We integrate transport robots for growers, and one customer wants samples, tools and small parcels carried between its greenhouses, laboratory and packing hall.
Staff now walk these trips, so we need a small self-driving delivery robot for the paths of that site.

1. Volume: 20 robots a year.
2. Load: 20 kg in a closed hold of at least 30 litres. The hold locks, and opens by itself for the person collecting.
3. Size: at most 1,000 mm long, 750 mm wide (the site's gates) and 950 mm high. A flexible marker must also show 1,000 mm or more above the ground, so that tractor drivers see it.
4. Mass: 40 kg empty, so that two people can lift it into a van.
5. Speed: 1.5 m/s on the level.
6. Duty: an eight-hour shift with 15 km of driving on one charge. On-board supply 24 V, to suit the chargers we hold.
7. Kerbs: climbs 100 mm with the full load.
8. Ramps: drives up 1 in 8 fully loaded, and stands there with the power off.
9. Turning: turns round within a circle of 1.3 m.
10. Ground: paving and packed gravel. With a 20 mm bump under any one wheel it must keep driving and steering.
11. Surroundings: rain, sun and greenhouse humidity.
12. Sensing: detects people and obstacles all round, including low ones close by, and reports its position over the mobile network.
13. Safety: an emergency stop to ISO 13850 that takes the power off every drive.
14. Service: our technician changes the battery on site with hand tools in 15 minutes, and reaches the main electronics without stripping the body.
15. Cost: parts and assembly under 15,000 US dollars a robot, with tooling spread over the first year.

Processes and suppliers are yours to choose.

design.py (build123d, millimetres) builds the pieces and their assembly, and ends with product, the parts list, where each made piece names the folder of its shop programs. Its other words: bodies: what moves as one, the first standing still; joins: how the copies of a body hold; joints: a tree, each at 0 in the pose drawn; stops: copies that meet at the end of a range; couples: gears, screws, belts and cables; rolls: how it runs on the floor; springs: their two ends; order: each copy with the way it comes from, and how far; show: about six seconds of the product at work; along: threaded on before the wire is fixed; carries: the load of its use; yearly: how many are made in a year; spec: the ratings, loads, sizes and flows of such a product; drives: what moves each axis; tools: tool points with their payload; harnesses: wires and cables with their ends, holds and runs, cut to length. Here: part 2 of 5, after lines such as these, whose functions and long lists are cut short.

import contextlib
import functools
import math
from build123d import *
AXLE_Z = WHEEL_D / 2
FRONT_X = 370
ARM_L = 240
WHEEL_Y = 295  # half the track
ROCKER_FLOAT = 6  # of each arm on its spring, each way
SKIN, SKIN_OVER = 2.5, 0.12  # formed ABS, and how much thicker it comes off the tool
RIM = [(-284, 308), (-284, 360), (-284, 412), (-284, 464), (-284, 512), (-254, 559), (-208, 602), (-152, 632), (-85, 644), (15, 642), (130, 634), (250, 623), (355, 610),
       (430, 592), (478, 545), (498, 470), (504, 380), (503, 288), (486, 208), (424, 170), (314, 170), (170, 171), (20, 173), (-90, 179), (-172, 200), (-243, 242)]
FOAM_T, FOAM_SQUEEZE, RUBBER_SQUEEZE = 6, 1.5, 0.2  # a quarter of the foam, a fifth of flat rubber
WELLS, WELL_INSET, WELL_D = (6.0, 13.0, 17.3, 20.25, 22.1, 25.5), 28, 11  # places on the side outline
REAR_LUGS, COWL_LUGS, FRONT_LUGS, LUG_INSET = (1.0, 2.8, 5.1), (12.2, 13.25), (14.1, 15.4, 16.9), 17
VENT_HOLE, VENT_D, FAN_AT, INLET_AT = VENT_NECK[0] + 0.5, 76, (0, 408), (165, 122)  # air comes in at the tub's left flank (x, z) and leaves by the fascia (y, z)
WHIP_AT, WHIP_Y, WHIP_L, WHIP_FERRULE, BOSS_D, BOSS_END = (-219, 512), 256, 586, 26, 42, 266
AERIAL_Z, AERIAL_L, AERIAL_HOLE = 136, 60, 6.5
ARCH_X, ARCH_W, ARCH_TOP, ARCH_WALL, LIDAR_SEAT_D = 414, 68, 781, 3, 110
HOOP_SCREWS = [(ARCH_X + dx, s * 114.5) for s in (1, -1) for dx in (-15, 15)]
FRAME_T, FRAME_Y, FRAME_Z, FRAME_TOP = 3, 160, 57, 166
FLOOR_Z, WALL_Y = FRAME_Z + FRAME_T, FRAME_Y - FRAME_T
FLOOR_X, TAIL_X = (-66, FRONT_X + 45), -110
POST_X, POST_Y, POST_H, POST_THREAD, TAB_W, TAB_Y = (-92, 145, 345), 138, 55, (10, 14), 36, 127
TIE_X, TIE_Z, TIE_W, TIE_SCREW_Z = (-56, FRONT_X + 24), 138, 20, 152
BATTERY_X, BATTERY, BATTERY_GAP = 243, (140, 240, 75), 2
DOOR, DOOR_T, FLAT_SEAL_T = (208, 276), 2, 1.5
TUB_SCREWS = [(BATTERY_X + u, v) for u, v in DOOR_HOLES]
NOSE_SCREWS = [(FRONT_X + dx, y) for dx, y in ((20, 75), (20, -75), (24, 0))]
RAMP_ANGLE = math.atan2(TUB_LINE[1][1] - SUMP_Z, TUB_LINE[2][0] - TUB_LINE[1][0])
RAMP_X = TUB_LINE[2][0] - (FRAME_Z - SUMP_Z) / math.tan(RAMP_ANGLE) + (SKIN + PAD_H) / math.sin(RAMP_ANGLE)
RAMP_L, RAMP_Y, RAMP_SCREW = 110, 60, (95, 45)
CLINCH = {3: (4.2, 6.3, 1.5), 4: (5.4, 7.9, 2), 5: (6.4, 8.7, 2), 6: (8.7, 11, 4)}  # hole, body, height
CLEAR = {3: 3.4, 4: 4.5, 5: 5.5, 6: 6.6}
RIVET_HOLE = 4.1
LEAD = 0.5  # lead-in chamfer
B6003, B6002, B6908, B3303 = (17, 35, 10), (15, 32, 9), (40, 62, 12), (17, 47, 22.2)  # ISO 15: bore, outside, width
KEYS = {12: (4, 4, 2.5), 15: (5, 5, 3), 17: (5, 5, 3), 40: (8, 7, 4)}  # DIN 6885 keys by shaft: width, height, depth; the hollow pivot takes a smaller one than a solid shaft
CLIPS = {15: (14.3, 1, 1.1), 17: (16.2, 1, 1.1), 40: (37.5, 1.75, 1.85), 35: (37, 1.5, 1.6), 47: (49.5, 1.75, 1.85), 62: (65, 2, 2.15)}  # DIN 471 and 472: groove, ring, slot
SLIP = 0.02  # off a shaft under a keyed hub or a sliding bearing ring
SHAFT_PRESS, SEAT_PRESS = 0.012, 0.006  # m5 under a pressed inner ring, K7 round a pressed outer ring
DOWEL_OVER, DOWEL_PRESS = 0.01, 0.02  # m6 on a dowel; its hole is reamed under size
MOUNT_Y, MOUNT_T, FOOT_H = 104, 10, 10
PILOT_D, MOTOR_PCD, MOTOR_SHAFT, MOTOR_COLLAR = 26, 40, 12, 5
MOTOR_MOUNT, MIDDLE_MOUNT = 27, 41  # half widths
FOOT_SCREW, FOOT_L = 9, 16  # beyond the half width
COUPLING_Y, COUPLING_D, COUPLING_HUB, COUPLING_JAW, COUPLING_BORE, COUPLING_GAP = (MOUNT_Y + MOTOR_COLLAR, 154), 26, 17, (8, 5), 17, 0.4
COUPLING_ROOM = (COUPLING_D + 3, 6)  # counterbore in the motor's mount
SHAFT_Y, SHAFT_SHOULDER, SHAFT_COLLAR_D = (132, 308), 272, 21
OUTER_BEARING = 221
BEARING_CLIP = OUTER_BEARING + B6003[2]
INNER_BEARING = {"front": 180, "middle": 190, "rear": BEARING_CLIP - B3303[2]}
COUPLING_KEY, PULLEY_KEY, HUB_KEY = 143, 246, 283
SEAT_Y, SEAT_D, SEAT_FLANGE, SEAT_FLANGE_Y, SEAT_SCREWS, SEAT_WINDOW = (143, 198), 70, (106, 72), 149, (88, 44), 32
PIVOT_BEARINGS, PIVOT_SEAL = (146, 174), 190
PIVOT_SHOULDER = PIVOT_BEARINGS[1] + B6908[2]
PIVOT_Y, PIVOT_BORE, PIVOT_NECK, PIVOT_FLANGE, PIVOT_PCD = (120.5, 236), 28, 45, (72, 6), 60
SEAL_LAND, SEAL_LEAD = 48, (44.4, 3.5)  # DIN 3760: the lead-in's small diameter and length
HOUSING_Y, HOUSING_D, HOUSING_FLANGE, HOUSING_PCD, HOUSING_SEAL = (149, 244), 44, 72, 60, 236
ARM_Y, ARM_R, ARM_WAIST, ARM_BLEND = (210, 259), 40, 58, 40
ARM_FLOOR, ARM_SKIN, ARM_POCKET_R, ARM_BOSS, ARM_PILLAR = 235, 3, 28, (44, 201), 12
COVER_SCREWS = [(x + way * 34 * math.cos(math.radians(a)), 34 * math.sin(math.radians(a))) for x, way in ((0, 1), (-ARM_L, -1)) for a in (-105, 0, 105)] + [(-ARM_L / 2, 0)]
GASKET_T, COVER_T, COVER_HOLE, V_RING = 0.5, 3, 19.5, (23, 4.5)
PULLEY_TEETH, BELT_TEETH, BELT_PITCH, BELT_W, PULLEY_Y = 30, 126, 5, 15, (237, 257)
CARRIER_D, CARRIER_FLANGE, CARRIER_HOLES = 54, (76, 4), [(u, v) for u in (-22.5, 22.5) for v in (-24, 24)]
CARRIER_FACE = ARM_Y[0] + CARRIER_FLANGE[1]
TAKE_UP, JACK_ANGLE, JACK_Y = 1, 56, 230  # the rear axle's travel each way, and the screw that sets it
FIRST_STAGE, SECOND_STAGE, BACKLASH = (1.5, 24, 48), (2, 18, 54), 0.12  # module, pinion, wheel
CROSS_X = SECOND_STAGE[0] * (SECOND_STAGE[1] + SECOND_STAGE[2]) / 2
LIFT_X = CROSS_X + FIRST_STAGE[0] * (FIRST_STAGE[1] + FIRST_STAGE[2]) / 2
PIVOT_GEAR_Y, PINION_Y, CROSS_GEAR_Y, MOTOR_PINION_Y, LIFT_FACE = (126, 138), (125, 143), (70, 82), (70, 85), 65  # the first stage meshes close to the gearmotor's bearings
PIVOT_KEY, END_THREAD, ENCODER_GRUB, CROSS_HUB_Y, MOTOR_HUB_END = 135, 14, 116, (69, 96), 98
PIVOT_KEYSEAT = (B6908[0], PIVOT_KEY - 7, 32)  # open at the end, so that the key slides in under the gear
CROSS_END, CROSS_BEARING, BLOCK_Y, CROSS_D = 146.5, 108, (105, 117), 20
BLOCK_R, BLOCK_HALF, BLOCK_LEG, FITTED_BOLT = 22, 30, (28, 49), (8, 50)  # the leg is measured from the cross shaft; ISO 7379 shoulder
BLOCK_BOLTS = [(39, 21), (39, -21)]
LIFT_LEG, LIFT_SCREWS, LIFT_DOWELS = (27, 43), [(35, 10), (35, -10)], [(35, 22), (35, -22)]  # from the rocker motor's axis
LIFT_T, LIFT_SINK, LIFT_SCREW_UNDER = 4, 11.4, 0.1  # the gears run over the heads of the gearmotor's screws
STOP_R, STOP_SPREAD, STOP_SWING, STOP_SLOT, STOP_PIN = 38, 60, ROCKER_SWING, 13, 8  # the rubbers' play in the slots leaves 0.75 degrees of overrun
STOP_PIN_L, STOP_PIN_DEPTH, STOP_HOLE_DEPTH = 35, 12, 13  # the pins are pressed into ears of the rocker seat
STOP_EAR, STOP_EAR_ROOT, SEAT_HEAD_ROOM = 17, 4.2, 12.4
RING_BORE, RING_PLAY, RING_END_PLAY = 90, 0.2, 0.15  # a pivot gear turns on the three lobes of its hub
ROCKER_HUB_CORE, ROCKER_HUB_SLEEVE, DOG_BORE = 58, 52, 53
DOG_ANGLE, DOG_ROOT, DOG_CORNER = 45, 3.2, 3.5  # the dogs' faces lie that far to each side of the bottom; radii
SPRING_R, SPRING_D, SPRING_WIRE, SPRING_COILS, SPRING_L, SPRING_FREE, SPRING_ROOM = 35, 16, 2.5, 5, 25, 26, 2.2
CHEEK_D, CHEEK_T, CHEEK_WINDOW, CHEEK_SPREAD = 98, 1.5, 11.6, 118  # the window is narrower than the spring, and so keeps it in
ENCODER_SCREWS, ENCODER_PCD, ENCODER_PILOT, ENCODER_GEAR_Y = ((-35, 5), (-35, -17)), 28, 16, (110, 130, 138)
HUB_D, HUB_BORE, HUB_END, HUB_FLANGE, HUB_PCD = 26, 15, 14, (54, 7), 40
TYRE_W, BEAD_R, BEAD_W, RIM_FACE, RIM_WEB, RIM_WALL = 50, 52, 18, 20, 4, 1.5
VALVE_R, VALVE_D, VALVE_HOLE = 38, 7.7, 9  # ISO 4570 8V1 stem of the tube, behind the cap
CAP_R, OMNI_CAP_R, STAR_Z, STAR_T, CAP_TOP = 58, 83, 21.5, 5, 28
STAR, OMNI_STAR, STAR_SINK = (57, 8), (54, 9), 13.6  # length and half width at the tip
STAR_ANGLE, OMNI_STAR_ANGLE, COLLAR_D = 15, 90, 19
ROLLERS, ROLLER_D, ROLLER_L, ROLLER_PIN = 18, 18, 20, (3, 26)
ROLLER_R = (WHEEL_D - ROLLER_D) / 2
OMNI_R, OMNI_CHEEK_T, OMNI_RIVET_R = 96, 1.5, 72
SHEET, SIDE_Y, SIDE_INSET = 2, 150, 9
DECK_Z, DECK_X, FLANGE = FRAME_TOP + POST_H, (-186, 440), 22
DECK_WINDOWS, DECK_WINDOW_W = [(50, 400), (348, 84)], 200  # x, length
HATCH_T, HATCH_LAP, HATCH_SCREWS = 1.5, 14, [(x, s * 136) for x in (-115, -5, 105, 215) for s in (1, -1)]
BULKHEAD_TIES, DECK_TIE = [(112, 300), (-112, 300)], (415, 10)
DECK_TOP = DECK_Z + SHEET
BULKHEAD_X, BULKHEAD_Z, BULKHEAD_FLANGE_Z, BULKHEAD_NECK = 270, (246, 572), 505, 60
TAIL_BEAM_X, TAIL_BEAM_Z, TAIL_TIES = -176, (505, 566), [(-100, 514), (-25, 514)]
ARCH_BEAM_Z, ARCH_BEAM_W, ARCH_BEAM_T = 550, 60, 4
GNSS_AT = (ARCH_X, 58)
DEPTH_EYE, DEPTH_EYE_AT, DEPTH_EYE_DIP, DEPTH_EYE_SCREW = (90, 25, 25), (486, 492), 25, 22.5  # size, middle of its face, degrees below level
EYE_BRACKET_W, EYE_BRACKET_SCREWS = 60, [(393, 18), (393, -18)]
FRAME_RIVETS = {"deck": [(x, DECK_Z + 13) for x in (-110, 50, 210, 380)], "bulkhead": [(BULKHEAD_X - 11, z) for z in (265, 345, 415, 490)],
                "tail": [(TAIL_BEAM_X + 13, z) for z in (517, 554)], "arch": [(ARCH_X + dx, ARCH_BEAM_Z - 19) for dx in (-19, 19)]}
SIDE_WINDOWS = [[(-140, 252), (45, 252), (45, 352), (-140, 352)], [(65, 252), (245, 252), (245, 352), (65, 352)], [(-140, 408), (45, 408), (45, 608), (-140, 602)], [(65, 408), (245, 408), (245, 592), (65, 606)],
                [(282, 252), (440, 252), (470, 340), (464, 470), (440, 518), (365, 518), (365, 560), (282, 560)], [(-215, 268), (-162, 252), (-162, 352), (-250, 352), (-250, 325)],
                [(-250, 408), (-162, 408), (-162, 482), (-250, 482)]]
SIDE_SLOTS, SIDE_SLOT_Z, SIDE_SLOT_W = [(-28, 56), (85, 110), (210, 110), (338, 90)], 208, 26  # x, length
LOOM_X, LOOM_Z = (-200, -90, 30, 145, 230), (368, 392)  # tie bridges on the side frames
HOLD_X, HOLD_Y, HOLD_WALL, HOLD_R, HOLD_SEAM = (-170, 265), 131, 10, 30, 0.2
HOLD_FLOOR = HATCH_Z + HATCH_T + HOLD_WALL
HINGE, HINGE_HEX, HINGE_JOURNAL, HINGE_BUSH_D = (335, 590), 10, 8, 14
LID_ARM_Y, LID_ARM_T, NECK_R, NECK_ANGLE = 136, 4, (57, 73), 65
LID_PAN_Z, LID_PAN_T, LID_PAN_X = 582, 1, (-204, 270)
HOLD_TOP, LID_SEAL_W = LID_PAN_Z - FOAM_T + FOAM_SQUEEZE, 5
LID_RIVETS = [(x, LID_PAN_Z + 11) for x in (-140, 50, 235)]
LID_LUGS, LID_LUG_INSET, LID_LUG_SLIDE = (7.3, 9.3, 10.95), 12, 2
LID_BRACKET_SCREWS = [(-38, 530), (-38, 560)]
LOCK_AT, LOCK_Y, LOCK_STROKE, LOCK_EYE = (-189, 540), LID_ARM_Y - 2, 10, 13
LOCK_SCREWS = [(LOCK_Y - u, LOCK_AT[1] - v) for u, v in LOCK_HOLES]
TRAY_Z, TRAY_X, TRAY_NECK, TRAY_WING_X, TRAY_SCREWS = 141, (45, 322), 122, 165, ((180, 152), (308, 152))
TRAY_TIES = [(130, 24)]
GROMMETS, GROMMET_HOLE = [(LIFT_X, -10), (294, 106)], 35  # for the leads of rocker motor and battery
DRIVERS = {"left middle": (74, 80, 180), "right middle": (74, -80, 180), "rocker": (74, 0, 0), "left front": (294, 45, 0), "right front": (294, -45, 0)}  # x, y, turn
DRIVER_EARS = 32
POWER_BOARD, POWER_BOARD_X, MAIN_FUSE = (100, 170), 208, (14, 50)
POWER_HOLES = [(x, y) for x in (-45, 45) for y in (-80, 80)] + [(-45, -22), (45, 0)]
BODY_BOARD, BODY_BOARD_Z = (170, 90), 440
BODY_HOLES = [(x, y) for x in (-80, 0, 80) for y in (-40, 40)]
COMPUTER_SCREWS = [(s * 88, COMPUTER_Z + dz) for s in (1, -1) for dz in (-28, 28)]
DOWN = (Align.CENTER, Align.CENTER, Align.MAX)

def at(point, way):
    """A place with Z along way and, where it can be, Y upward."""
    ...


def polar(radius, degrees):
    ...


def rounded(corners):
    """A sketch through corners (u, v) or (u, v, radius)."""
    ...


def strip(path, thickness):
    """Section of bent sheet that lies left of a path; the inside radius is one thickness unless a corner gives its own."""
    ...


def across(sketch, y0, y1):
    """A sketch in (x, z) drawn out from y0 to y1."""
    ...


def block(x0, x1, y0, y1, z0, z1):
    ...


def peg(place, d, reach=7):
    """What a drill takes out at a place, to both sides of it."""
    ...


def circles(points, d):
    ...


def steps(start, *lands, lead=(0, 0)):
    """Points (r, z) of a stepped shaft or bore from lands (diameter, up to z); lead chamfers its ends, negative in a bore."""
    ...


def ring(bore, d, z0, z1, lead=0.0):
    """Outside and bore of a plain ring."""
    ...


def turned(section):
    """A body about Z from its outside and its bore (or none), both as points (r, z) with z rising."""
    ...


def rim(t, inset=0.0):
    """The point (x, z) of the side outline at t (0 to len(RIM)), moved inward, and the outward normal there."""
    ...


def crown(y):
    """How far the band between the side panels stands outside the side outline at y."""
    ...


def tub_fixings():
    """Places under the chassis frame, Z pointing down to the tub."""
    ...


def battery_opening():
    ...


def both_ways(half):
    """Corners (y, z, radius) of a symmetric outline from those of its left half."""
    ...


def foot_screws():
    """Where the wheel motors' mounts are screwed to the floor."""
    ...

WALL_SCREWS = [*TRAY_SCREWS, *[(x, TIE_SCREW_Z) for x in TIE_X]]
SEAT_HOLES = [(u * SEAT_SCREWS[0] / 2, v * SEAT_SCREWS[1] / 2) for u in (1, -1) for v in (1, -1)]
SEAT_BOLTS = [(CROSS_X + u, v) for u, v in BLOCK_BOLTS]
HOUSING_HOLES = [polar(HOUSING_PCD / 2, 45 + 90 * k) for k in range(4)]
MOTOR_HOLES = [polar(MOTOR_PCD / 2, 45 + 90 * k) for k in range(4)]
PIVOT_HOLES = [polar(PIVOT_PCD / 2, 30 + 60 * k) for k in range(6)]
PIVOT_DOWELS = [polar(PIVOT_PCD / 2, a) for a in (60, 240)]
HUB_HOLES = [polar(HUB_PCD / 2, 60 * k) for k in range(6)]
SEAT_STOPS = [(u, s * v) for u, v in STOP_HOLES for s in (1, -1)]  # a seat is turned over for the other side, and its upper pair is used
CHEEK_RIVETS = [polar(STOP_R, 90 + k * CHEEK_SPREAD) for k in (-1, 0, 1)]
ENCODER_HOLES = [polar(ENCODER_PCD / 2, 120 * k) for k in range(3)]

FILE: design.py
def make_chassis_frame():
    """Folded channel with a ramp at its tail and six tabs for the body's posts."""
    clear = FLOOR_Z + FRAME_T + 2
    side = [(TAIL_X, FRAME_TOP + 1), (TAIL_X, 104), (FLOOR_X[0] - 6, clear + 8), (FLOOR_X[0], clear + 4), (FLOOR_X[0], FRAME_Z - 1), (FLOOR_X[1], FRAME_Z - 1),
            (FLOOR_X[1], FRAME_TOP + 1)]
    ramp_end = (RAMP_X - RAMP_L * math.cos(RAMP_ANGLE), FRAME_Z + RAMP_L * math.sin(RAMP_ANGLE))
    on_axle = lambda x, holes: [(x + u, AXLE_Z + v) for u, v in holes]
    wall_holes = [(on_axle(0, [(0, 0)]), SEAT_D + 0.2), (on_axle(0, SEAT_HOLES + SEAT_BOLTS), CLINCH[6][0]), (on_axle(FRONT_X, [(0, 0)]), HOUSING_D + 0.2),
                  (on_axle(FRONT_X, HOUSING_HOLES), CLINCH[5][0]), (WALL_SCREWS, CLINCH[4][0]), ([(x, AXLE_Z + 8) for x in (INLET_AT[0], 262)], 68)]
    with BuildSketch() as floor_holes:
        add(circles(foot_screws() + TUB_SCREWS + NOSE_SCREWS, CLINCH[5][0]))
        for x in (0, 95):  # the middle motors dip into the first window
            with Locations((x, 0)):
                RectangleRounded(60, 128, 10)
        add(Pos(BATTERY_X, 0) * battery_opening())
    with BuildPart() as part:
        extrude(Plane.YZ * strip(both_ways([(-TAB_Y, FRAME_TOP), (-FRAME_Y, FRAME_TOP), (-FRAME_Y, FRAME_Z)]), FRAME_T), amount=500, both=True)
        add(across(rounded(side), -200, 200), mode=Mode.INTERSECT)
        for a, b in zip(POST_X, [*POST_X[1:], FLOOR_X[1] + TAB_W]):
            add(block(a + TAB_W / 2, b - TAB_W / 2, -200, 200, FRAME_TOP - 2 * FRAME_T - 1.5, 200), mode=Mode.SUBTRACT)
        add(block(-100, RAMP_X + 6, -RAMP_Y - 4, RAMP_Y + 4, 0, 100), mode=Mode.SUBTRACT)
        add(across(strip([ramp_end, (RAMP_X, FRAME_Z), (RAMP_X + 8, FRAME_Z)], FRAME_T), -RAMP_Y, RAMP_Y))
        for s in (1, -1):  # the pivot gears dip through the floor; the seats' bores run out through the bend
            add(block(-44, 44, s * (PIVOT_GEAR_Y[0] - CHEEK_T - 5), s * (PINION_Y[1] + 1), 0, 70), mode=Mode.SUBTRACT)
            add(block(-26, 26, s * PIVOT_GEAR_Y[1], s * 200, 0, 85), mode=Mode.SUBTRACT)
        for points, d in wall_holes:
            add(across(circles(points, d), WALL_Y - 1, 200), mode=Mode.SUBTRACT)
            add(across(circles(points, d), -200, 1 - WALL_Y), mode=Mode.SUBTRACT)
        extrude(floor_holes.sketch, amount=FLOOR_Z + 1, mode=Mode.SUBTRACT)
        add([peg(place, CLINCH[5][0]) for place in tub_fixings()[-2:]], mode=Mode.SUBTRACT)
        add([peg(Pos(x, s * POST_Y, FRAME_TOP), CLINCH[6][0]) for x in POST_X for s in (1, -1)], mode=Mode.SUBTRACT)
    return part.part


def make_cross_tie():
    """Angle between the frame's walls over an axle; it keeps the overhung wheels from folding them inward."""
    half = TIE_W / 2
    with BuildPart() as part:
        extrude(Plane.YZ * strip(both_ways([(-WALL_Y, TIE_SCREW_Z + 7), (-WALL_Y, TIE_Z)]), FRAME_T), amount=half, both=True)
        add(across(strip([(0, TIE_Z), (half + FRAME_T, TIE_Z), (half + FRAME_T, TIE_Z - 13)], FRAME_T), 32 - WALL_Y, WALL_Y - 32))
        add(across(circles([(0, TIE_SCREW_Z)], CLEAR[4]), -200, 200), mode=Mode.SUBTRACT)
    return part.part


def stand(half, top, radius):
    """Outline of a mount about its axis, with two feet on the floor."""
    floor = FLOOR_Z - AXLE_Z
    return rounded(both_ways([(half + FOOT_L, floor), (half + FOOT_L, floor + FOOT_H), (half, floor + FOOT_H, 4.2), (half, top, radius)]))


def mount(half, top, radius, thickness, holes):
    with BuildPart() as part:
        extrude(stand(half, top, radius), amount=thickness)
        extrude(Plane.XY.offset(thickness) * circles([(0, 0)], COUPLING_ROOM[0]), amount=-COUPLING_ROOM[1], mode=Mode.SUBTRACT)
        for points, d in holes:
            extrude(circles(points, d), amount=thickness, mode=Mode.SUBTRACT)
        with Locations(*[(s * (half + FOOT_SCREW), FLOOR_Z - AXLE_Z, thickness / 2) for s in (1, -1)]):
            Cylinder(CLEAR[5] / 2, 3 * FOOT_H, rotation=(90, 0, 0), mode=Mode.SUBTRACT)
    return part.part


MOTOR_STAND, MIDDLE_STAND = (MOTOR_MOUNT, 27, 14), (MIDDLE_MOUNT, 28, 8)  # half width, top, corner radius


def make_motor_mount():
    return mount(*MOTOR_STAND, MOUNT_T, [([(0, 0)], PILOT_D), (MOTOR_HOLES, CLEAR[5])])


def encoder_taps():
    return [(-u, v) for u, v in ENCODER_SCREWS]


def make_middle_mount():
    """Carries a middle gearmotor and, on the left, the angle encoder."""
    return mount(*MIDDLE_STAND, MOUNT_T, [([(0, 0)], PILOT_D), (MOTOR_HOLES, CLEAR[5]), (encoder_taps(), 3)])


def leg_outline(leg):
    return rounded([(leg[0], -BLOCK_HALF, 4), (leg[1], -BLOCK_HALF, 4), (leg[1], BLOCK_HALF, 4), (leg[0], BLOCK_HALF, 4)])


def block_outline(front):
    half = [(-BLOCK_R, BLOCK_R - 3, 17), (BLOCK_LEG[0] - 6, BLOCK_HALF, 10), (front, BLOCK_HALF, 4)]
    return rounded([*half, *[(x, -y, radius) for x, y, radius in half[::-1]]])


def cross_block(front):
    """Bearing block of the cross shaft. Two fitted bolts hold its leg on the rocker seat, so the gears' centres are machined and their forces stay out of the sheet frame."""
    level = Plane.XY.offset(BLOCK_Y[0])
    with BuildPart() as part:
        extrude(level * block_outline(front), amount=BLOCK_Y[1] - BLOCK_Y[0])
        extrude(level * leg_outline(BLOCK_LEG), amount=SEAT_FLANGE_Y - BLOCK_Y[0])
        add(turned((steps(BLOCK_Y[0], (B6002[1] - 4, CROSS_BEARING), (B6002[1], BLOCK_Y[1]), lead=(0, -LEAD)), None)), mode=Mode.SUBTRACT)
        extrude(circles(BLOCK_BOLTS, FITTED_BOLT[0]), amount=WALL_Y, mode=Mode.SUBTRACT)
    return part.part


def make_cross_block():
    return cross_block(BLOCK_LEG[1])


def on_drive_block(points):
    return [(LIFT_X - CROSS_X + u, v) for u, v in points]


DRIVE_BLOCK_FRONT = LIFT_X - CROSS_X + LIFT_LEG[1]


def make_drive_block():
    """The left cross block, drawn out to carry the rocker motor's mount."""
    with BuildPart() as part:
        add(cross_block(DRIVE_BLOCK_FRONT))
        extrude(circles(on_drive_block(LIFT_SCREWS), 6) + circles(on_drive_block(LIFT_DOWELS), 5 - DOWEL_PRESS), amount=WALL_Y, mode=Mode.SUBTRACT)
    return part.part


def lift_mount_outline():
    return rounded([(-MOTOR_MOUNT, -BLOCK_HALF, 20), (LIFT_LEG[1], -BLOCK_HALF, 4), (LIFT_LEG[1], BLOCK_HALF, 4), (-MOTOR_MOUNT, BLOCK_HALF, 20)])


def make_lift_mount():
    """Carries the rocker's gearmotor; its leg is dowelled to the drive block."""
    level = Plane.XY.offset
    with BuildPart() as part:
        extrude(level(LIFT_FACE) * lift_mount_outline(), amount=LIFT_T)
        extrude(level(LIFT_FACE) * leg_outline(LIFT_LEG), amount=BLOCK_Y[0] - LIFT_FACE)
        extrude(circles([(0, 0)], PILOT_D) + circles(LIFT_SCREWS, CLEAR[6]), amount=WALL_Y, mode=Mode.SUBTRACT)
        with Locations(level(LIFT_FACE + LIFT_T)), Locations(*MOTOR_HOLES):
            CounterSinkHole(CLEAR[5] / 2, LIFT_SINK / 2, counter_sink_angle=90)  # ISO 10642 M5
        extrude(level(BLOCK_Y[0]) * circles(LIFT_DOWELS, 5 + SLIP), amount=-11, mode=Mode.SUBTRACT)
    return part.part


def groove(d, start, way=1):
    """A circlip's groove as (diameter, from, to); the ring bears on the face at start."""
    return (CLIPS[d][0], *sorted((start, start + way * CLIPS[d][2])))


def groove_room(d, cut):
    return turned(ring(*sorted((cut[0], d + math.copysign(1, d - cut[0]))), *cut[1:]))


def keyseat(d, middle, length):
    """DIN 6885 seat in a shaft along Z, toward +X."""
    width, height, depth = KEYS[d]
    with BuildPart() as seat:
        with BuildSketch(Plane((d / 2 - depth, 0, middle), (0, 0, 1), (1, 0, 0))):
            SlotOverall(length, width)
        extrude(amount=height)
    return seat.part


def keyway_top(d):
    return d / 2 + KEYS[d][1] - KEYS[d][2] + 0.3


def keyway(d):
    """DIN 6885 way through a hub, toward +X."""
    return block(0, keyway_top(d), -KEYS[d][0] / 2, KEYS[d][0] / 2, -400, 400)


def seat_bore():
    return steps(SEAT_Y[0], (B6908[1] - 5, PIVOT_BEARINGS[0]), (B6908[1] - SEAT_PRESS, SEAT_Y[1]), lead=(0, -LEAD))


def seat_outline():
    """The flange, with a tongue that reaches forward under the cross block's leg."""
    (x, y), tip = (v / 2 for v in SEAT_FLANGE), CROSS_X + BLOCK_LEG[1]
    half = [(-x, y, 9), (x, y, 20), (tip, BLOCK_HALF, 6)]
    return rounded([*half, *[(u, -v, radius) for u, v, radius in half[::-1]]])

def seat_ears():
    """The seat's inner end, with ears for the stop pins; they clear the heads of the flange's screws."""
    with BuildSketch() as sketch:
        Circle(SEAT_D / 2)
        add(circles(SEAT_STOPS, STOP_EAR))
        fillet(corners_on(sketch, SEAT_D), STOP_EAR_ROOT)
        add(circles(SEAT_HOLES, SEAT_HEAD_ROOM), mode=Mode.SUBTRACT)
    return sketch.sketch


def make_rocker_seat():
    """Carries the pivot's bearings, the cross block and the stop pins, so a stall against the stops stays out of the sheet frame."""
    inner_end = Plane.XY.offset(SEAT_Y[0])
    with BuildPart() as part:
        with BuildSketch(Plane.XY.offset(SEAT_FLANGE_Y)):
            add(seat_outline())
            add(circles(SEAT_HOLES, CLEAR[6]) + circles(SEAT_BOLTS, FITTED_BOLT[0]) + circles([(CROSS_X, 0)], SEAT_WINDOW), mode=Mode.SUBTRACT)
        extrude(amount=WALL_Y - SEAT_FLANGE_Y)
        add(turned((steps(SEAT_Y[0], (SEAT_D, SEAT_Y[1]), lead=(0, LEAD)), None)))
        extrude(inner_end * seat_ears(), amount=SEAT_FLANGE_Y - SEAT_Y[0])
        extrude(inner_end * circles(SEAT_STOPS, STOP_PIN - DOWEL_PRESS), amount=STOP_HOLE_DEPTH, mode=Mode.SUBTRACT)
        add(turned((seat_bore(), None)), mode=Mode.SUBTRACT)
        add(groove_room(62, groove(62, PIVOT_SHOULDER)), mode=Mode.SUBTRACT)
    return part.part


def pivot_spacer_section():
    return ring(B6908[1] - 6, B6908[1] - 0.2, 0, PIVOT_BEARINGS[1] - PIVOT_BEARINGS[0] - B6908[2], 0.3)


def make_pivot_spacer():
    return turned(pivot_spacer_section())


def hollow_pivot_section():
    outside = [*steps(PIVOT_Y[0], (B6908[0] - SLIP, PIVOT_SHOULDER), lead=(LEAD, 0)), (SEAL_LEAD[0] / 2, PIVOT_SHOULDER),
               *steps(PIVOT_SHOULDER + SEAL_LEAD[1], (SEAL_LAND, ARM_Y[0] - PIVOT_FLANGE[1]), (PIVOT_FLANGE[0], ARM_Y[0]), (PIVOT_NECK - 0.05, PIVOT_Y[1]), lead=(0, LEAD))]
    seat = INNER_BEARING["middle"]
    return outside, steps(PIVOT_Y[0], (PIVOT_BORE, seat - 25), (B6003[1] - 4, seat), (B6003[1], PIVOT_Y[1]), lead=(0, -LEAD))


def make_hollow_pivot():
    flange = Plane.XY.offset(ARM_Y[0] - PIVOT_FLANGE[1])
    with BuildPart() as part:
        add(turned(hollow_pivot_section()))
        add([groove_room(40, groove(40, PIVOT_GEAR_Y[0], -1)), groove_room(35, groove(35, BEARING_CLIP)), keyseat(*PIVOT_KEYSEAT)], mode=Mode.SUBTRACT)
        extrude(flange * (circles(PIVOT_HOLES, CLEAR[5]) + circles(PIVOT_DOWELS, 5 + SLIP)), amount=PIVOT_FLANGE[1], mode=Mode.SUBTRACT)
    return part.part


def dog_bone(radius, waist, blend):
    with BuildSketch() as sketch:
        Circle(radius)
        with Locations((-ARM_L, 0)):
            Circle(radius)
        Rectangle(ARM_L, waist, align=(Align.MAX, Align.CENTER))
        fillet([v for v in sketch.vertices() if abs(abs(v.Y) - waist / 2) < 0.01], blend)
    return sketch.sketch


def arm_outline():
    return dog_bone(ARM_R, ARM_WAIST, ARM_BLEND)


def belt_room():
    return dog_bone(ARM_POCKET_R, ARM_WAIST - 2 * ARM_SKIN, 12)


def arm_hollows():
    with BuildSketch() as sketch:
        for x0, x1 in ((-ARM_L + ARM_R + ARM_SKIN + 1, -ARM_L / 2 - 7), (-ARM_L / 2 + 7, -33)):
            with Locations(((x0 + x1) / 2, 0)):
                RectangleRounded(x1 - x0, ARM_WAIST - 2 * ARM_SKIN, 9)
    return sketch.sketch


def take_up_slots(points, d):
    """Slots along the arm, as long as the rear axle's travel."""
    with BuildSketch() as sketch:
        with Locations(*points):
            SlotCenterToCenter(2 * TAKE_UP, d)
    return sketch.sketch


def jack_place(radius):
    x, y = polar(radius, JACK_ANGLE)
    return at((x - ARM_L, y, JACK_Y), (x, y, 0))


def make_rocker_arm():
    """Milled box for the belt; the same piece serves both sides."""
    level = Plane.XY.offset
    with BuildPart() as part:
        extrude(level(ARM_Y[0]) * arm_outline(), amount=ARM_Y[1] - ARM_Y[0])
        extrude(level(ARM_FLOOR) * (belt_room() - circles([(-ARM_L / 2, 0)], ARM_PILLAR)), amount=30, mode=Mode.SUBTRACT)
        extrude(level(ARM_Y[0] + ARM_SKIN) * arm_hollows(), amount=30, mode=Mode.SUBTRACT)
        add(turned((steps(ARM_Y[0], (PIVOT_NECK, ARM_Y[1]), lead=(-LEAD, 0)), None)), mode=Mode.SUBTRACT)
        extrude(circles([(-ARM_L, 0)], 2 * (ARM_R + 1)), amount=CARRIER_FACE, mode=Mode.SUBTRACT)
        extrude(take_up_slots([(-ARM_L, 0)], CARRIER_D), amount=ARM_FLOOR, mode=Mode.SUBTRACT)
        extrude(Pos(-ARM_L, 0, CARRIER_FACE) * circles(CARRIER_HOLES, 4), amount=10, mode=Mode.SUBTRACT)
        add(peg(jack_place(ARM_R), 4, 15), mode=Mode.SUBTRACT)
        extrude(level(ARM_Y[0]) * (circles(PIVOT_HOLES, 5) + circles(PIVOT_DOWELS, 5 - DOWEL_PRESS)), amount=13, mode=Mode.SUBTRACT)
        extrude(level(ARM_Y[1]) * circles(COVER_SCREWS, 4), amount=-10, mode=Mode.SUBTRACT)
    return part.part


def rear_carrier_section():
    seat = INNER_BEARING["rear"]
    return (steps(ARM_BOSS[1], (ARM_BOSS[0], 205), (CARRIER_D - 0.06, ARM_Y[0]), (CARRIER_FLANGE[0], CARRIER_FACE), (CARRIER_D - 0.06, ARM_FLOOR), lead=(1.5, LEAD)),
            steps(ARM_BOSS[1] + ARM_SKIN, (32, seat - 1), (B3303[1] - 6, seat), (B3303[1] - SEAT_PRESS, ARM_FLOOR), lead=(0, -LEAD)))


def make_rear_carrier():
    """Holds the rear wheel's bearing. A jack screw slides it along the arm to tension the belt, and four screws clamp it."""
    outside, bore = rear_carrier_section()
    with BuildPart() as part:
        add(turned((outside, None)))
        add([turned((bore, None)), groove_room(47, groove(47, BEARING_CLIP))], mode=Mode.SUBTRACT)
        extrude(take_up_slots(CARRIER_HOLES, CLEAR[4]), amount=ARM_FLOOR, mode=Mode.SUBTRACT)
    return part.part


def make_arm_cover():
    with BuildPart() as part:
        extrude(arm_outline() - circles(COVER_SCREWS, CLEAR[4]) - circles([(0, 0), (-ARM_L, 0)], COVER_HOLE), amount=COVER_T)
    return part.part


def make_arm_gasket():
    with BuildSketch() as sketch:
        add(arm_outline() - belt_room())
        with Locations((-ARM_L / 2, 0)):
            Rectangle(ARM_PILLAR, ARM_WAIST - ARM_SKIN)
        add(circles(COVER_SCREWS, CLEAR[4]), mode=Mode.SUBTRACT)
    with BuildPart() as part:
        extrude(sketch.sketch, amount=GASKET_T)
    return part.part


def wheel_shaft_plan(kind):
    """Section, keyseats (diameter, middle, length) and circlip grooves of a front, middle or rear wheel shaft. The hub bears on the last step, so a seal goes over it on a fitting sleeve."""
    seat, tight, driven = INNER_BEARING[kind], B6003[0] + SHAFT_PRESS, kind != "rear"
    inner = [(MOTOR_SHAFT - SLIP, COUPLING_Y[1]), (B6003[0] - SLIP, seat), (tight, seat + B6003[2]), (SHAFT_COLLAR_D, OUTER_BEARING)] if driven else [(SHAFT_COLLAR_D, seat)]
    lands = [*inner, (tight, BEARING_CLIP), (B6003[0] - SLIP, SHAFT_SHOULDER), (HUB_BORE - SLIP, SHAFT_Y[1])]
    keys = [(MOTOR_SHAFT, COUPLING_KEY, 16)] * driven + [(B6003[0], PULLEY_KEY, 16)] * (kind != "front") + [(HUB_BORE, HUB_KEY, 16)]
    return (steps(SHAFT_Y[0] if driven else seat - 4, *lands, lead=(LEAD, LEAD)), None), keys, [groove(17, PULLEY_Y[1])] * (kind != "front")


def wheel_shaft(kind):
    section, keys, grooves = wheel_shaft_plan(kind)
    with BuildPart() as part:
        add(turned(section))
        add([keyseat(*key) for key in keys] + [groove_room(17, cut) for cut in grooves], mode=Mode.SUBTRACT)
        with Locations((0, 0, SHAFT_Y[1])):
            Cylinder(3, END_THREAD, align=DOWN, mode=Mode.SUBTRACT)
    return part.part


def make_front_shaft():
    return wheel_shaft("front")


def make_middle_shaft():
    return wheel_shaft("middle")


def make_rear_shaft():
    return wheel_shaft("rear")


def front_housing_section():
    return (steps(HOUSING_Y[0], (HOUSING_FLANGE, WALL_Y), (HOUSING_D, HOUSING_Y[1]), lead=(0, 1)),
            steps(HOUSING_Y[0], (B6003[1] - 4, INNER_BEARING["front"]), (B6003[1], HOUSING_Y[1]), lead=(0, -LEAD)))


def make_front_housing():
    with BuildPart() as part:
        add(turned(front_housing_section()))
        add(groove_room(35, groove(35, BEARING_CLIP)), mode=Mode.SUBTRACT)
        extrude(Plane.XY.offset(HOUSING_Y[0]) * circles(HOUSING_HOLES, CLEAR[5]), amount=10, mode=Mode.SUBTRACT)
    return part.part


def spur_outline(module, teeth):
    """Involute teeth, 20 degrees, one of them on +X."""
    pitch, pressure = module * teeth / 2, math.radians(20)
    base, tip, root = pitch * math.cos(pressure), pitch + module, pitch - 1.25 * module
    involute = lambda a: math.tan(a) - a
    half = lambda r: math.degrees((math.pi * module / 2 - BACKLASH) / (2 * pitch) + involute(pressure) - involute(math.acos(min(base / r, 1))))
    start = max(base, root + 0.35 * module)
    radii, foot = (start, (start + tip) / 2, tip), half(start) + math.degrees(0.12 * module / root)
    with BuildSketch() as sketch:
        with BuildLine():
            for a in (360 * k / teeth for k in range(teeth)):
                for s in (1, -1):
                    Line(polar(root, a + s * foot), polar(start, a + s * half(start)))
                    ThreePointArc(*[polar(r, a + s * half(r)) for r in radii])
                Line(polar(tip, a - half(tip)), polar(tip, a + half(tip)))
                Line(polar(root, a + foot), polar(root, a + 360 / teeth - foot))
        make_face()
    return sketch.sketch


def tip_d(module, teeth):
    return module * (teeth + 2)


def gear(module, teeth, section, keyed=None):
    with BuildPart() as part:
        add(turned(section))
        extrude(spur_outline(module, teeth), amount=200, mode=Mode.INTERSECT)
        if keyed:
            add(keyway(keyed), mode=Mode.SUBTRACT)
    return part.part


def gear_blank(bore, start, *lands):
    return steps(start, *lands), steps(start, (bore, lands[-1][1]), lead=(-LEAD, -LEAD))


# Module, teeth, blank and keyed bore of each gear
PIVOT_GEAR = (*SECOND_STAGE[::2], ring(DOG_BORE, tip_d(*SECOND_STAGE[::2]), PIVOT_GEAR_Y[0] + RING_END_PLAY, PIVOT_GEAR_Y[1] - RING_END_PLAY))
CROSS_PINION = (*SECOND_STAGE[:2], gear_blank(15, PINION_Y[0], (tip_d(*SECOND_STAGE[:2]), PINION_Y[1])), 15)
CROSS_GEAR = (*FIRST_STAGE[::2], gear_blank(17, CROSS_HUB_Y[0], (28, CROSS_GEAR_Y[0]), (tip_d(*FIRST_STAGE[::2]), CROSS_GEAR_Y[1]), (28, CROSS_HUB_Y[1])), 17)
MOTOR_PINION = (*FIRST_STAGE[:2], gear_blank(12, MOTOR_PINION_Y[0], (tip_d(*FIRST_STAGE[:2]), MOTOR_PINION_Y[1]), (24, MOTOR_HUB_END)), 12)
ENCODER_GEAR = (*SECOND_STAGE[:2], gear_blank(6, ENCODER_GEAR_Y[0], (22, ENCODER_GEAR_Y[1]), (tip_d(*SECOND_STAGE[:2]), ENCODER_GEAR_Y[2])))


def sector(middle, half):
    """A fan from the axis, to both sides of an angle; it reaches out past the pivot gear."""
    return rounded([(0, 0), *[polar(RING_BORE, middle + k * half) for k in (-1, 0, 1)]])


def corners_on(sketch, d):
    """The corners of a sketch that lie on a circle about its origin, off its X axis."""
    return [v for v in sketch.vertices() if abs(math.hypot(v.X, v.Y) - d / 2) < 0.01 and abs(v.Y) > 0.01]


def stop_slots(width):
    """Two open slots, in which the rubber stops run."""
    with BuildSketch() as sketch:
        for middle in (90 - STOP_SPREAD, 90 + STOP_SPREAD):
            add(sector(middle, STOP_SWING))
            with PolarLocations(0, 2, middle - STOP_SWING, 2 * STOP_SWING, endpoint=True):
                Rectangle(RING_BORE, width, align=(Align.MIN, Align.CENTER))
        Circle(ROCKER_HUB_CORE / 2, mode=Mode.SUBTRACT)
        fillet(corners_on(sketch, ROCKER_HUB_CORE), STOP_SLOT / 2)
    return sketch.sketch


def pivot_gear_room():
    """The ring's bore, with two dogs at the bottom and the spring's window between them."""
    with BuildSketch() as sketch:
        Circle(RING_BORE / 2)
        add(sector(270, DOG_ANGLE), mode=Mode.SUBTRACT)
        Circle(DOG_BORE / 2)
        fillet(corners_on(sketch, RING_BORE), DOG_ROOT)
        fillet(corners_on(sketch, DOG_BORE), DOG_CORNER)
        RectangleRounded(SPRING_L, SPRING_R + SPRING_D / 2 + SPRING_ROOM, SPRING_ROOM, align=(Align.CENTER, Align.MAX))
        fillet(sorted(corners_on(sketch, DOG_BORE), key=lambda v: v.Y)[:2], 1)
    return sketch.sketch


def make_pivot_gear():
    """Toothed ring, greased on its hub. It carries the arm by the spring, and by one of its dogs when the arm is at the end of its float."""
    with BuildPart() as part:
        add(gear(*PIVOT_GEAR))
        extrude(pivot_gear_room(), amount=200, dir=(0, 0, 1), mode=Mode.SUBTRACT)
    return part.part


def rocker_hub_section():
    outside = steps(PIVOT_GEAR_Y[0], (RING_BORE - RING_PLAY, PIVOT_GEAR_Y[1]), (ROCKER_HUB_SLEEVE, PIVOT_BEARINGS[0]), lead=(LEAD, LEAD))
    return outside, steps(PIVOT_GEAR_Y[0], (B6908[0], PIVOT_BEARINGS[0]), lead=(-LEAD, -LEAD))


def rocker_hub_outline():
    with BuildSketch() as dog_room:
        add(sector(270, DOG_ANGLE + ROCKER_FLOAT))
        Circle(ROCKER_HUB_SLEEVE / 2, mode=Mode.SUBTRACT)
        fillet(corners_on(dog_room, ROCKER_HUB_SLEEVE), DOG_ROOT)
    with BuildSketch() as sketch:
        Circle((RING_BORE - RING_PLAY) / 2)
        add([dog_room.sketch, stop_slots(STOP_SLOT)], mode=Mode.SUBTRACT)
        fillet(corners_on(sketch, RING_BORE - RING_PLAY), DOG_CORNER)
    return sketch.sketch


def make_rocker_hub():
    """Keyed to the hollow pivot. Its lobes carry the pivot gear, and meet the gear's dogs and the rubber stops."""
    with BuildPart() as part:
        add(turned(rocker_hub_section()))
        extrude(rocker_hub_outline() - circles(CHEEK_RIVETS, RIVET_HOLE), amount=200, dir=(0, 0, 1), mode=Mode.INTERSECT)
        add(keyway(B6908[0]), mode=Mode.SUBTRACT)
    return part.part


def make_spring_cheek():
    """Riveted to each face of a rocker hub; the two hold the pivot gear between them, and the spring in their windows."""
    with BuildPart() as part:
        with BuildSketch() as flat:
            Circle(CHEEK_D / 2)
            add(stop_slots(STOP_SLOT + 2), mode=Mode.SUBTRACT)
            fillet(corners_on(flat, CHEEK_D), 2)
            add(circles([(0, 0)], ROCKER_HUB_SLEEVE + 0.3) + circles(CHEEK_RIVETS, RIVET_HOLE), mode=Mode.SUBTRACT)
            with Locations((0, -SPRING_R)):
                RectangleRounded(SPRING_L, CHEEK_WINDOW, 0.5, mode=Mode.SUBTRACT)
        extrude(amount=CHEEK_T)
    return part.part


def make_rocker_spring():
    """It lies in the windows of gear and cheeks, and is squeezed whichever way the arm leaves the middle of its float."""
    return turned(ring(SPRING_D - 2 * SPRING_WIRE, SPRING_D, 0, SPRING_L))


def make_cross_pinion():
    return gear(*CROSS_PINION)


def make_cross_gear():
    return gear(*CROSS_GEAR)


def make_motor_pinion():
    return gear(*MOTOR_PINION)


def make_encoder_gear():
    with BuildPart() as part:
        add(gear(*ENCODER_GEAR))
        add(peg(at((8, 0, ENCODER_GRUB), (1, 0, 0)), 4), mode=Mode.SUBTRACT)
    return part.part


def cross_shaft_plan():
    free, tight = B6002[0] - SLIP, B6002[0] + SHAFT_PRESS
    lands = [(free, -BLOCK_Y[1]), (tight, -CROSS_BEARING), (CROSS_D, CROSS_HUB_Y[0]), (17 - SLIP, CROSS_BEARING), (tight, BLOCK_Y[1]), (free, CROSS_END)]
    keys = [(15, -sum(PINION_Y) / 2, 16), (17, sum(CROSS_HUB_Y) / 2, 25), (15, sum(PINION_Y) / 2, 16)]
    grooves = [groove(15, -PINION_Y[1], -1), groove(17, CROSS_HUB_Y[1]), groove(15, PINION_Y[1])]
    return (steps(-CROSS_END, *lands, lead=(LEAD, LEAD)), None), keys, grooves


def make_cross_shaft():
    section, keys, grooves = cross_shaft_plan()
    with BuildPart() as part:
        add(turned(section))
        add([keyseat(*key) for key in keys] + [groove_room(key[0], cut) for key, cut in zip(keys, grooves)], mode=Mode.SUBTRACT)
    return part.part


def pinion_spacer_section():
    return ring(15.5, 19.5, 0, PINION_Y[0] - BLOCK_Y[1], 0.3)


def make_pinion_spacer():
    return turned(pinion_spacer_section())


def make_encoder_plate():
    with BuildPart() as part:
        with BuildSketch():
            add(rounded([(-29, -23, 3), (-29, 11, 3), (-50, 11, 6), (-CROSS_X + 12, 20, 6), (-CROSS_X - 20, 20, 14), (-CROSS_X - 20, -20, 14), (-50, -23, 6)]))
            add(circles(ENCODER_SCREWS + tuple((u - CROSS_X, v) for u, v in ENCODER_HOLES), CLEAR[3]), mode=Mode.SUBTRACT)
            add(circles([(-CROSS_X, 0)], ENCODER_PILOT + 0.2), mode=Mode.SUBTRACT)
        extrude(amount=SHEET)
    return part.part


def driver_screws(x, y):
    return [(x, y + s * DRIVER_EARS) for s in (1, -1)]


def bridge_slots(points, turn=0):
    """Pairs of slots that leave a bridge for a cable tie; the bundle runs along X unless turned."""
    with BuildSketch() as sketch:
        with Locations(*[Location(p, turn) for p in points]), GridLocations(0, 8, 1, 2):
            SlotOverall(7, 3)
    return sketch.sketch


def make_electronics_tray():
    """Cross member over the battery, for the power board and the five motor controllers."""
    plan = both_ways([(TRAY_NECK, TRAY_X[0], 5), (TRAY_NECK, TRAY_WING_X, 4), (200, TRAY_WING_X), (200, TRAY_X[1])])
    with BuildPart() as part:
        extrude(Plane.YZ * strip(both_ways([(-WALL_Y, TRAY_Z + 19), (-WALL_Y, TRAY_Z)]), SHEET), amount=400, dir=(1, 0, 0))
        extrude(rounded([(c[1], c[0], *c[2:]) for c in plan]), amount=200, mode=Mode.INTERSECT)
        with BuildSketch():
            add(circles([p for x, y, _ in DRIVERS.values() for p in driver_screws(x, y)], CLINCH[3][0]))
            add(circles([(POWER_BOARD_X + x, y) for x, y in POWER_HOLES], CLINCH[3][0]))
            add(bridge_slots(TRAY_TIES))
            add(circles(GROMMETS, GROMMET_HOLE))
            with Locations((POWER_BOARD_X, 0)):  # air passes under the board
                RectangleRounded(POWER_BOARD[0] - 30, POWER_BOARD[1] - 20, 10)
        extrude(amount=200, mode=Mode.SUBTRACT)
        add(across(circles(TRAY_SCREWS, CLEAR[4]), -200, 200), mode=Mode.SUBTRACT)
    return part.part


# Wheels


def wheel_hub_section():
    start = SHAFT_SHOULDER - WHEEL_Y
    return steps(start, (HUB_D, -HUB_FLANGE[1]), HUB_FLANGE, (HUB_D, HUB_END), lead=(LEAD, LEAD)), steps(start, (HUB_BORE, HUB_END), lead=(-0.3, -0.3))


def make_wheel_hub():
    with BuildPart() as part:
        add(turned(wheel_hub_section()))
        add(keyway(HUB_BORE), mode=Mode.SUBTRACT)
        extrude(circles(HUB_HOLES, 5), amount=HUB_END, both=True, mode=Mode.SUBTRACT)
    return part.part


def rim_half_section():
    web, inside, flange = HUB_FLANGE[1], BEAD_R - RIM_WALL, CAP_R + 1
    outside = [*steps(0.2, (2 * BEAD_R, BEAD_W), lead=(LEAD, 0)), *steps(BEAD_W, (2 * flange, RIM_FACE), lead=(LEAD, LEAD))]
    return outside, [(inside, 0.2), (inside, web - 1), (inside - 1, web), *steps(web, (HUB_D + 0.1, web + RIM_WEB)), (inside - 1, web + RIM_WEB), (inside, web + RIM_WEB + 1), (inside, RIM_FACE)]


def valve_way():
    with BuildSketch() as sketch:
        with Locations((0, BEAD_R - 1)):
            SlotCenterToCenter(6, VALVE_HOLE, rotation=90)
    return sketch.sketch


def make_rim_half():
    """Two of them clamp the tyre; the tube's valve comes in between them, and out through the outer one's web."""
    with BuildPart() as part:
        add(turned(rim_half_section()))
        extrude(circles(HUB_HOLES[::2], CLEAR[5]) + circles([(0, VALVE_R)], VALVE_HOLE), amount=RIM_FACE, mode=Mode.SUBTRACT)
        extrude(valve_way(), amount=VALVE_HOLE / 2, mode=Mode.SUBTRACT)
    return part.part


def star_outline(length, tip, grow=0.0):
    """Three spokes that flare at their tips."""
    spoke = [(length - 16, 3.3 + grow, 30), (length - 4 - grow, 4.4 + grow), (length + grow, tip + grow)]
    corners = []
    for a in (0, 120, 240):
        for x, y, *radius in [(c[0], -c[1], *c[2:]) for c in spoke] + spoke[::-1]:
            corners.append((*tuple(Vector(x, y).rotate(Axis.Z, a))[:2], *radius))
        corners.append((*polar(7 + grow * 1.15, a + 60), 26 - grow))
    return rounded(corners)


def star(length, tip):
    with BuildPart() as part:
        with BuildSketch():
            add(star_outline(length, tip))
            with PolarLocations(length - 15, 3):
                SlotOverall(20, 3.6, mode=Mode.SUBTRACT)
        extrude(amount=STAR_T)
        with Locations((0, 0, STAR_T)):
            CounterSinkHole(CLEAR[6] / 2, STAR_SINK / 2, counter_sink_angle=90)  # ISO 10642 M6
    return part.part


def make_spoke_star():
    """Holds the cap on the rim, under the wheel's end bolt."""
    return star(*STAR)


def make_omni_star():
    return star(*OMNI_STAR)


def cap(radius, edge, foot, channel):
    """Domed disc with a channel for the star; foot is its ring (inner radius, outer radius, z) that stands on the wheel."""
    under = RIM_FACE
    with BuildPart() as part:
        with BuildSketch(Plane.XZ) as section:
            with BuildLine():
                TangentArc((0, CAP_TOP), (radius, edge), tangent=(1, 0))
                Polyline((radius, edge), (radius, under), (0, under), (0, CAP_TOP))
            make_face()
            fillet(section.vertices().sort_by_distance((radius, edge, 0))[0], 2.5)
        revolve(axis=Axis.Z)
        add(turned(ring(2 * foot[0], 2 * foot[1], foot[2], under)))
        extrude(Plane.XY.offset(STAR_Z) * channel, amount=10, mode=Mode.SUBTRACT)
        Cylinder(COLLAR_D / 2 + 0.2, 2 * CAP_TOP, mode=Mode.SUBTRACT)
    return part.part


def make_wheel_cap():
    return cap(CAP_R, 25, (BEAD_R - RIM_WALL - 3, BEAD_R - RIM_WALL - 0.4, 15), star_outline(STAR[0] + 1, STAR[1] + 0.8, 0.5))


def make_omni_cap():
    return cap(OMNI_CAP_R, 23.5, (63, 66, HUB_FLANGE[1] + 2 * OMNI_CHEEK_T + ROLLER_PIN[0]), star_outline(*OMNI_STAR, 0.4))


def end_collar_section():
    return ring(CLEAR[6], COLLAR_D, 0, STAR_Z - HUB_END, 0.3)


def make_end_collar():
    return turned(end_collar_section())


ROLLER_ANGLES = [(k + 0.25) * 360 / ROLLERS for k in range(ROLLERS)]  # turned over, a row stands half a pitch from the other
OMNI_RIVETS = [polar(OMNI_RIVET_R, a + 180 / ROLLERS) for a in ROLLER_ANGLES[::3]]


def omni_plate(thickness, pin_slots):
    with BuildPart() as part:
        with BuildSketch():
            Circle(OMNI_R)
            with PolarLocations(ROLLER_R, ROLLERS, ROLLER_ANGLES[0]):
                RectangleRounded(ROLLER_D + 2, ROLLER_L + 0.6, 1, mode=Mode.SUBTRACT)
                if pin_slots:
                    Rectangle(ROLLER_PIN[0] + 0.1, ROLLER_PIN[1] + 0.3, mode=Mode.SUBTRACT)
            Circle(HUB_D / 2 + 0.1, mode=Mode.SUBTRACT)
            with PolarLocations(45, 6, 30):
                Circle(17, mode=Mode.SUBTRACT)
            add(circles(HUB_HOLES[::2], CLEAR[5]) + circles(OMNI_RIVETS, 3.1), mode=Mode.SUBTRACT)
        extrude(amount=thickness)
    return part.part


def make_omni_core():
    """Middle plate of a row: the rollers' pins lie in its slots, shut in by the two cheeks."""
    return omni_plate(ROLLER_PIN[0], True)


def make_omni_cheek():
    return omni_plate(OMNI_CHEEK_T, False)

# Body frame, hold and lid


def make_side_frame():
    """Flat, in (x, z) of the robot; the same piece serves both sides."""
    with BuildPart() as part:
        with BuildSketch():
            with BuildLine():
                for t in range(len(RIM)):
                    a, b, c = (Vector(*rim(t + u, SIDE_INSET)[:2]) for u in (0, 0.5, 1))
                    ThreePointArc(a, b, c) if abs((b - a).cross(c - a).Z) > 5 else Line(a, c)
            make_face()
            for corners in SIDE_WINDOWS:
                add(rounded([(*c, 14) for c in corners]), mode=Mode.SUBTRACT)
            for x, length in SIDE_SLOTS:
                with Locations((x, SIDE_SLOT_Z)):
                    SlotOverall(length, SIDE_SLOT_W, mode=Mode.SUBTRACT)
            for points, d in (([p for row in FRAME_RIVETS.values() for p in row], RIVET_HOLE), ([rim(t, WELL_INSET)[:2] for t in WELLS], CLINCH[4][0]), ([HINGE], HINGE_BUSH_D),
                              ([rim(t, LUG_INSET)[:2] for t in REAR_LUGS + COWL_LUGS + FRONT_LUGS], CLEAR[4]), ([WHIP_AT], CLINCH[6][0])):
                add(circles(points, d), mode=Mode.SUBTRACT)
            add(bridge_slots([(x, z) for x in LOOM_X for z in LOOM_Z]), mode=Mode.SUBTRACT)
        extrude(amount=SHEET)
    return part.part


def channel(face, edge, thickness=SHEET, radius=SHEET):
    """Section (y, depth) of a cross member between the side frames: its outer face and the edge of its flanges."""
    path = both_ways([(SIDE_Y, edge), (SIDE_Y, face, radius)])
    return strip(path if edge < face else path[::-1], thickness)


def rivet_holes(member):
    return across(circles(FRAME_RIVETS[member], RIVET_HOLE), -200, 200)


PLAN = Plane((0, 0, 0), (0, 1, 0), (0, 0, -1))  # sketches in (y, x)


def make_deck():
    with BuildPart() as part:
        extrude(Plane.YZ.offset(DECK_X[0]) * channel(DECK_Z, DECK_Z + FLANGE), amount=DECK_X[1] - DECK_X[0], dir=(1, 0, 0))
        with BuildSketch():
            add(circles([(x, s * POST_Y) for x in POST_X for s in (1, -1)], CLEAR[6]))
            add(circles(HATCH_SCREWS, CLINCH[4][0]))
            add(bridge_slots([DECK_TIE]))
            for x, length in DECK_WINDOWS:
                with Locations((x, 0)):
                    RectangleRounded(length, DECK_WINDOW_W, 20)
        extrude(amount=DECK_TOP, mode=Mode.SUBTRACT)
        add(rivet_holes("deck"), mode=Mode.SUBTRACT)
    return part.part


def hatch_outline():
    x, length = DECK_WINDOWS[0]
    with BuildSketch() as sketch:
        with Locations((x, 0)):
            RectangleRounded(length + 2 * HATCH_LAP, DECK_WINDOW_W + 2 * HATCH_LAP, 20)
        with Locations(*[(ear, 0) for ear, _ in HATCH_SCREWS[::2]]):
            RectangleRounded(24, 2 * (HATCH_SCREWS[0][1] + 6.5), 6)
        add(circles(HATCH_SCREWS, CLEAR[4]), mode=Mode.SUBTRACT)
    return sketch.sketch


def make_hatch():
    """Floor under the liner and guard over the gears; the fuses and the battery's plugs are reached through it."""
    with BuildPart() as part:
        extrude(hatch_outline(), amount=HATCH_T)
    return part.part


def make_hatch_gasket():
    """Rain that passes the liner stays on the deck, and runs off its open rear edge to the sump's drains."""
    x, length = DECK_WINDOWS[0]
    with BuildPart() as part:
        with BuildSketch():
            add(hatch_outline())
            with Locations((x, 0)):
                RectangleRounded(length, DECK_WINDOW_W, 20, mode=Mode.SUBTRACT)
        extrude(amount=FLAT_SEAL_T)
    return part.part


def make_bulkhead():
    """Front wall of the hold; computer, body board and lid drive hang on it."""
    face, (low, top) = BULKHEAD_X + SHEET, BULKHEAD_Z
    holes = [(COMPUTER_SCREWS + LID_BRACKET_SCREWS, CLINCH[4][0]), ([(u, BODY_BOARD_Z + v) for u, v in BODY_HOLES], CLINCH[3][0])]
    with BuildPart() as part:
        extrude(PLAN * channel(face, face - FLANGE), amount=top, dir=(0, 0, 1))
        extrude(Plane.YZ * rounded(both_ways([(200, low), (200, BULKHEAD_FLANGE_Z), (120, BULKHEAD_FLANGE_Z, 8), (BULKHEAD_NECK, top, 8)])), amount=400, dir=(1, 0, 0), mode=Mode.INTERSECT)
        for points, d in holes:
            extrude(Plane.YZ * circles(points, d), amount=400, dir=(1, 0, 0), mode=Mode.SUBTRACT)
        extrude(Plane.YZ * bridge_slots(BULKHEAD_TIES, 90), amount=400, dir=(1, 0, 0), mode=Mode.SUBTRACT)
        add(rivet_holes("bulkhead"), mode=Mode.SUBTRACT)
    return part.part


def make_tail_beam():
    with BuildPart() as part:
        extrude(PLAN.offset(-TAIL_BEAM_Z[0]) * channel(TAIL_BEAM_X, TAIL_BEAM_X + FLANGE), amount=TAIL_BEAM_Z[1] - TAIL_BEAM_Z[0], dir=(0, 0, 1))
        extrude(Plane.YZ * (circles(LOCK_SCREWS, CLINCH[3][0]) + bridge_slots(TAIL_TIES)), amount=400, dir=(-1, 0, 0), mode=Mode.SUBTRACT)
        add(rivet_holes("tail"), mode=Mode.SUBTRACT)
    return part.part


def make_arch_beam():
    with BuildPart() as part:
        extrude(Plane.YZ.offset(ARCH_X) * channel(ARCH_BEAM_Z, ARCH_BEAM_Z - FLANGE - 6, ARCH_BEAM_T, 1.25 * ARCH_BEAM_T), amount=ARCH_BEAM_W / 2, both=True)
        extrude(circles(HOOP_SCREWS + EYE_BRACKET_SCREWS, CLINCH[4][0]) + circles([GNSS_AT], AERIAL_HOLE), amount=ARCH_BEAM_Z, mode=Mode.SUBTRACT)
        add(rivet_holes("arch"), mode=Mode.SUBTRACT)
    return part.part


DEPTH_EYE_PLACE = at((DEPTH_EYE_AT[0], 0, DEPTH_EYE_AT[1]), Vector(1, 0, 0).rotate(Axis.Y, DEPTH_EYE_DIP))
DEPTH_EYE_TAPS = [at((s * DEPTH_EYE_SCREW, DEPTH_EYE[1] / 2, -DEPTH_EYE[2] / 2), (0, 1, 0)) for s in (1, -1)]


def make_camera_bracket():
    """Hangs the depth camera from the arch beam, aimed at the ground ahead."""
    tip, under = (DEPTH_EYE_PLACE * Pos(0, DEPTH_EYE[1] / 2, -6)).position, ARCH_BEAM_Z - ARCH_BEAM_T - SHEET
    knee = tip.X - (under - tip.Z) / math.tan(math.radians(DEPTH_EYE_DIP))
    with BuildPart() as part:
        add(across(strip([(ARCH_X - ARCH_BEAM_W / 2, under), (knee, under), (tip.X, tip.Z)], SHEET), -EYE_BRACKET_W / 2, EYE_BRACKET_W / 2))
        add([peg(Pos(*p, under), CLEAR[4]) for p in EYE_BRACKET_SCREWS] + [peg(DEPTH_EYE_PLACE * tap, CLEAR[3]) for tap in DEPTH_EYE_TAPS], mode=Mode.SUBTRACT)
    return part.part


def hold_outline(inset):
    with BuildSketch() as sketch:
        with Locations((sum(HOLD_X) / 2, 0)):
            RectangleRounded(HOLD_X[1] - HOLD_X[0] - 2 * inset, 2 * (HOLD_Y - inset), HOLD_R - inset)
    return sketch.sketch


def make_cargo_liner():
    """Wall of the 34 litre hold: a band of polypropylene foam sheet, bent hot and butt-welded at the back."""
    with BuildPart() as part:
        with BuildSketch(Plane.XY.offset(HOLD_FLOOR)):
            add(hold_outline(0) - hold_outline(HOLD_WALL))
            with Locations((HOLD_X[0], 0)):
                Rectangle(3 * HOLD_WALL, HOLD_SEAM, mode=Mode.SUBTRACT)
        extrude(amount=HOLD_TOP - HOLD_FLOOR)
    return part.part


def make_liner_floor():
    with BuildPart() as part:
        extrude(hold_outline(0), amount=HOLD_WALL)
    return part.part


def make_lid_seal():
    """Soft semi-closed EPDM foam, 2.5 kPa at a quarter squeezed; all the lid's seals take 8 N m, of which its weight gives 3.5."""
    with BuildPart() as part:
        extrude(hold_outline((HOLD_WALL - LID_SEAL_W) / 2) - hold_outline((HOLD_WALL + LID_SEAL_W) / 2), amount=FOAM_T)
    return part.part


def make_lid_arm():
    """Rib under the lid's edge, with a swan neck to the hinge shaft and an eye for the lock's bolt; flat, in (x, z) of the robot."""
    roof = lambda t: rim(t, SKIN + 0.2 - crown(LID_ARM_Y + LID_ARM_T))[:2]
    neck = lambda radius, below: tuple(h + d for h, d in zip(HINGE, polar(radius, 180 + below)))
    pan = LID_PAN_Z + LID_PAN_T
    with BuildPart() as part:
        with BuildSketch():
            with BuildLine():
                for t in (6.2 + 0.5 * k for k in range(10)):
                    ThreePointArc(roof(t), roof(t + 0.25), roof(t + 0.5))
                Line(roof(11.2), neck(NECK_R[0], -8))
                ThreePointArc(neck(NECK_R[0], -8), neck(NECK_R[0], 30), neck(NECK_R[0], NECK_ANGLE))
                Line(neck(NECK_R[0], NECK_ANGLE), neck(NECK_R[1], NECK_ANGLE))
                ThreePointArc(neck(NECK_R[1], NECK_ANGLE), neck(NECK_R[1], 40), neck(NECK_R[1], 15))
                Polyline(neck(NECK_R[1], 15), (HINGE[0] - NECK_R[1] - 10, pan), (roof(6.2)[0], pan), roof(6.2))
            make_face()
            with Locations(neck(sum(NECK_R) / 4, NECK_ANGLE)):
                SlotCenterToCenter(sum(NECK_R) / 2, NECK_R[1] - NECK_R[0] + 1, rotation=NECK_ANGLE)
            with Locations(HINGE):
                Circle(12)
                RegularPolygon(HINGE_HEX / 2 + 0.03, 6, major_radius=False, mode=Mode.SUBTRACT)
            for x, z, length, width in ((-45, 613, 150, 30), (140, 607, 150, 22)):
                with Locations((x, z)):
                    SlotOverall(length, width, mode=Mode.SUBTRACT)
            with Locations((LOCK_AT[0], LOCK_AT[1] - LOCK_EYE)):
                RectangleRounded(21, pan + 14 - LOCK_AT[1] + LOCK_EYE, 5, align=(Align.CENTER, Align.MIN))
            with Locations(LOCK_AT):
                RectangleRounded(LOCK_EYE, LOCK_EYE, 1, mode=Mode.SUBTRACT)
            add(circles(LID_RIVETS, RIVET_HOLE), mode=Mode.SUBTRACT)
            add(circles([rim(LID_LUGS[1], LID_LUG_INSET)[:2]], CLEAR[3]), mode=Mode.SUBTRACT)
            for x, z, nx, nz in (rim(t, LID_LUG_INSET) for t in LID_LUGS[::2]):  # the skin grows from its middle lugs in the sun
                with Locations((x, z)):
                    SlotCenterToCenter(LID_LUG_SLIDE, CLEAR[3], rotation=-math.degrees(math.atan2(nx, nz)), mode=Mode.SUBTRACT)
        extrude(amount=LID_ARM_T)
    return part.part
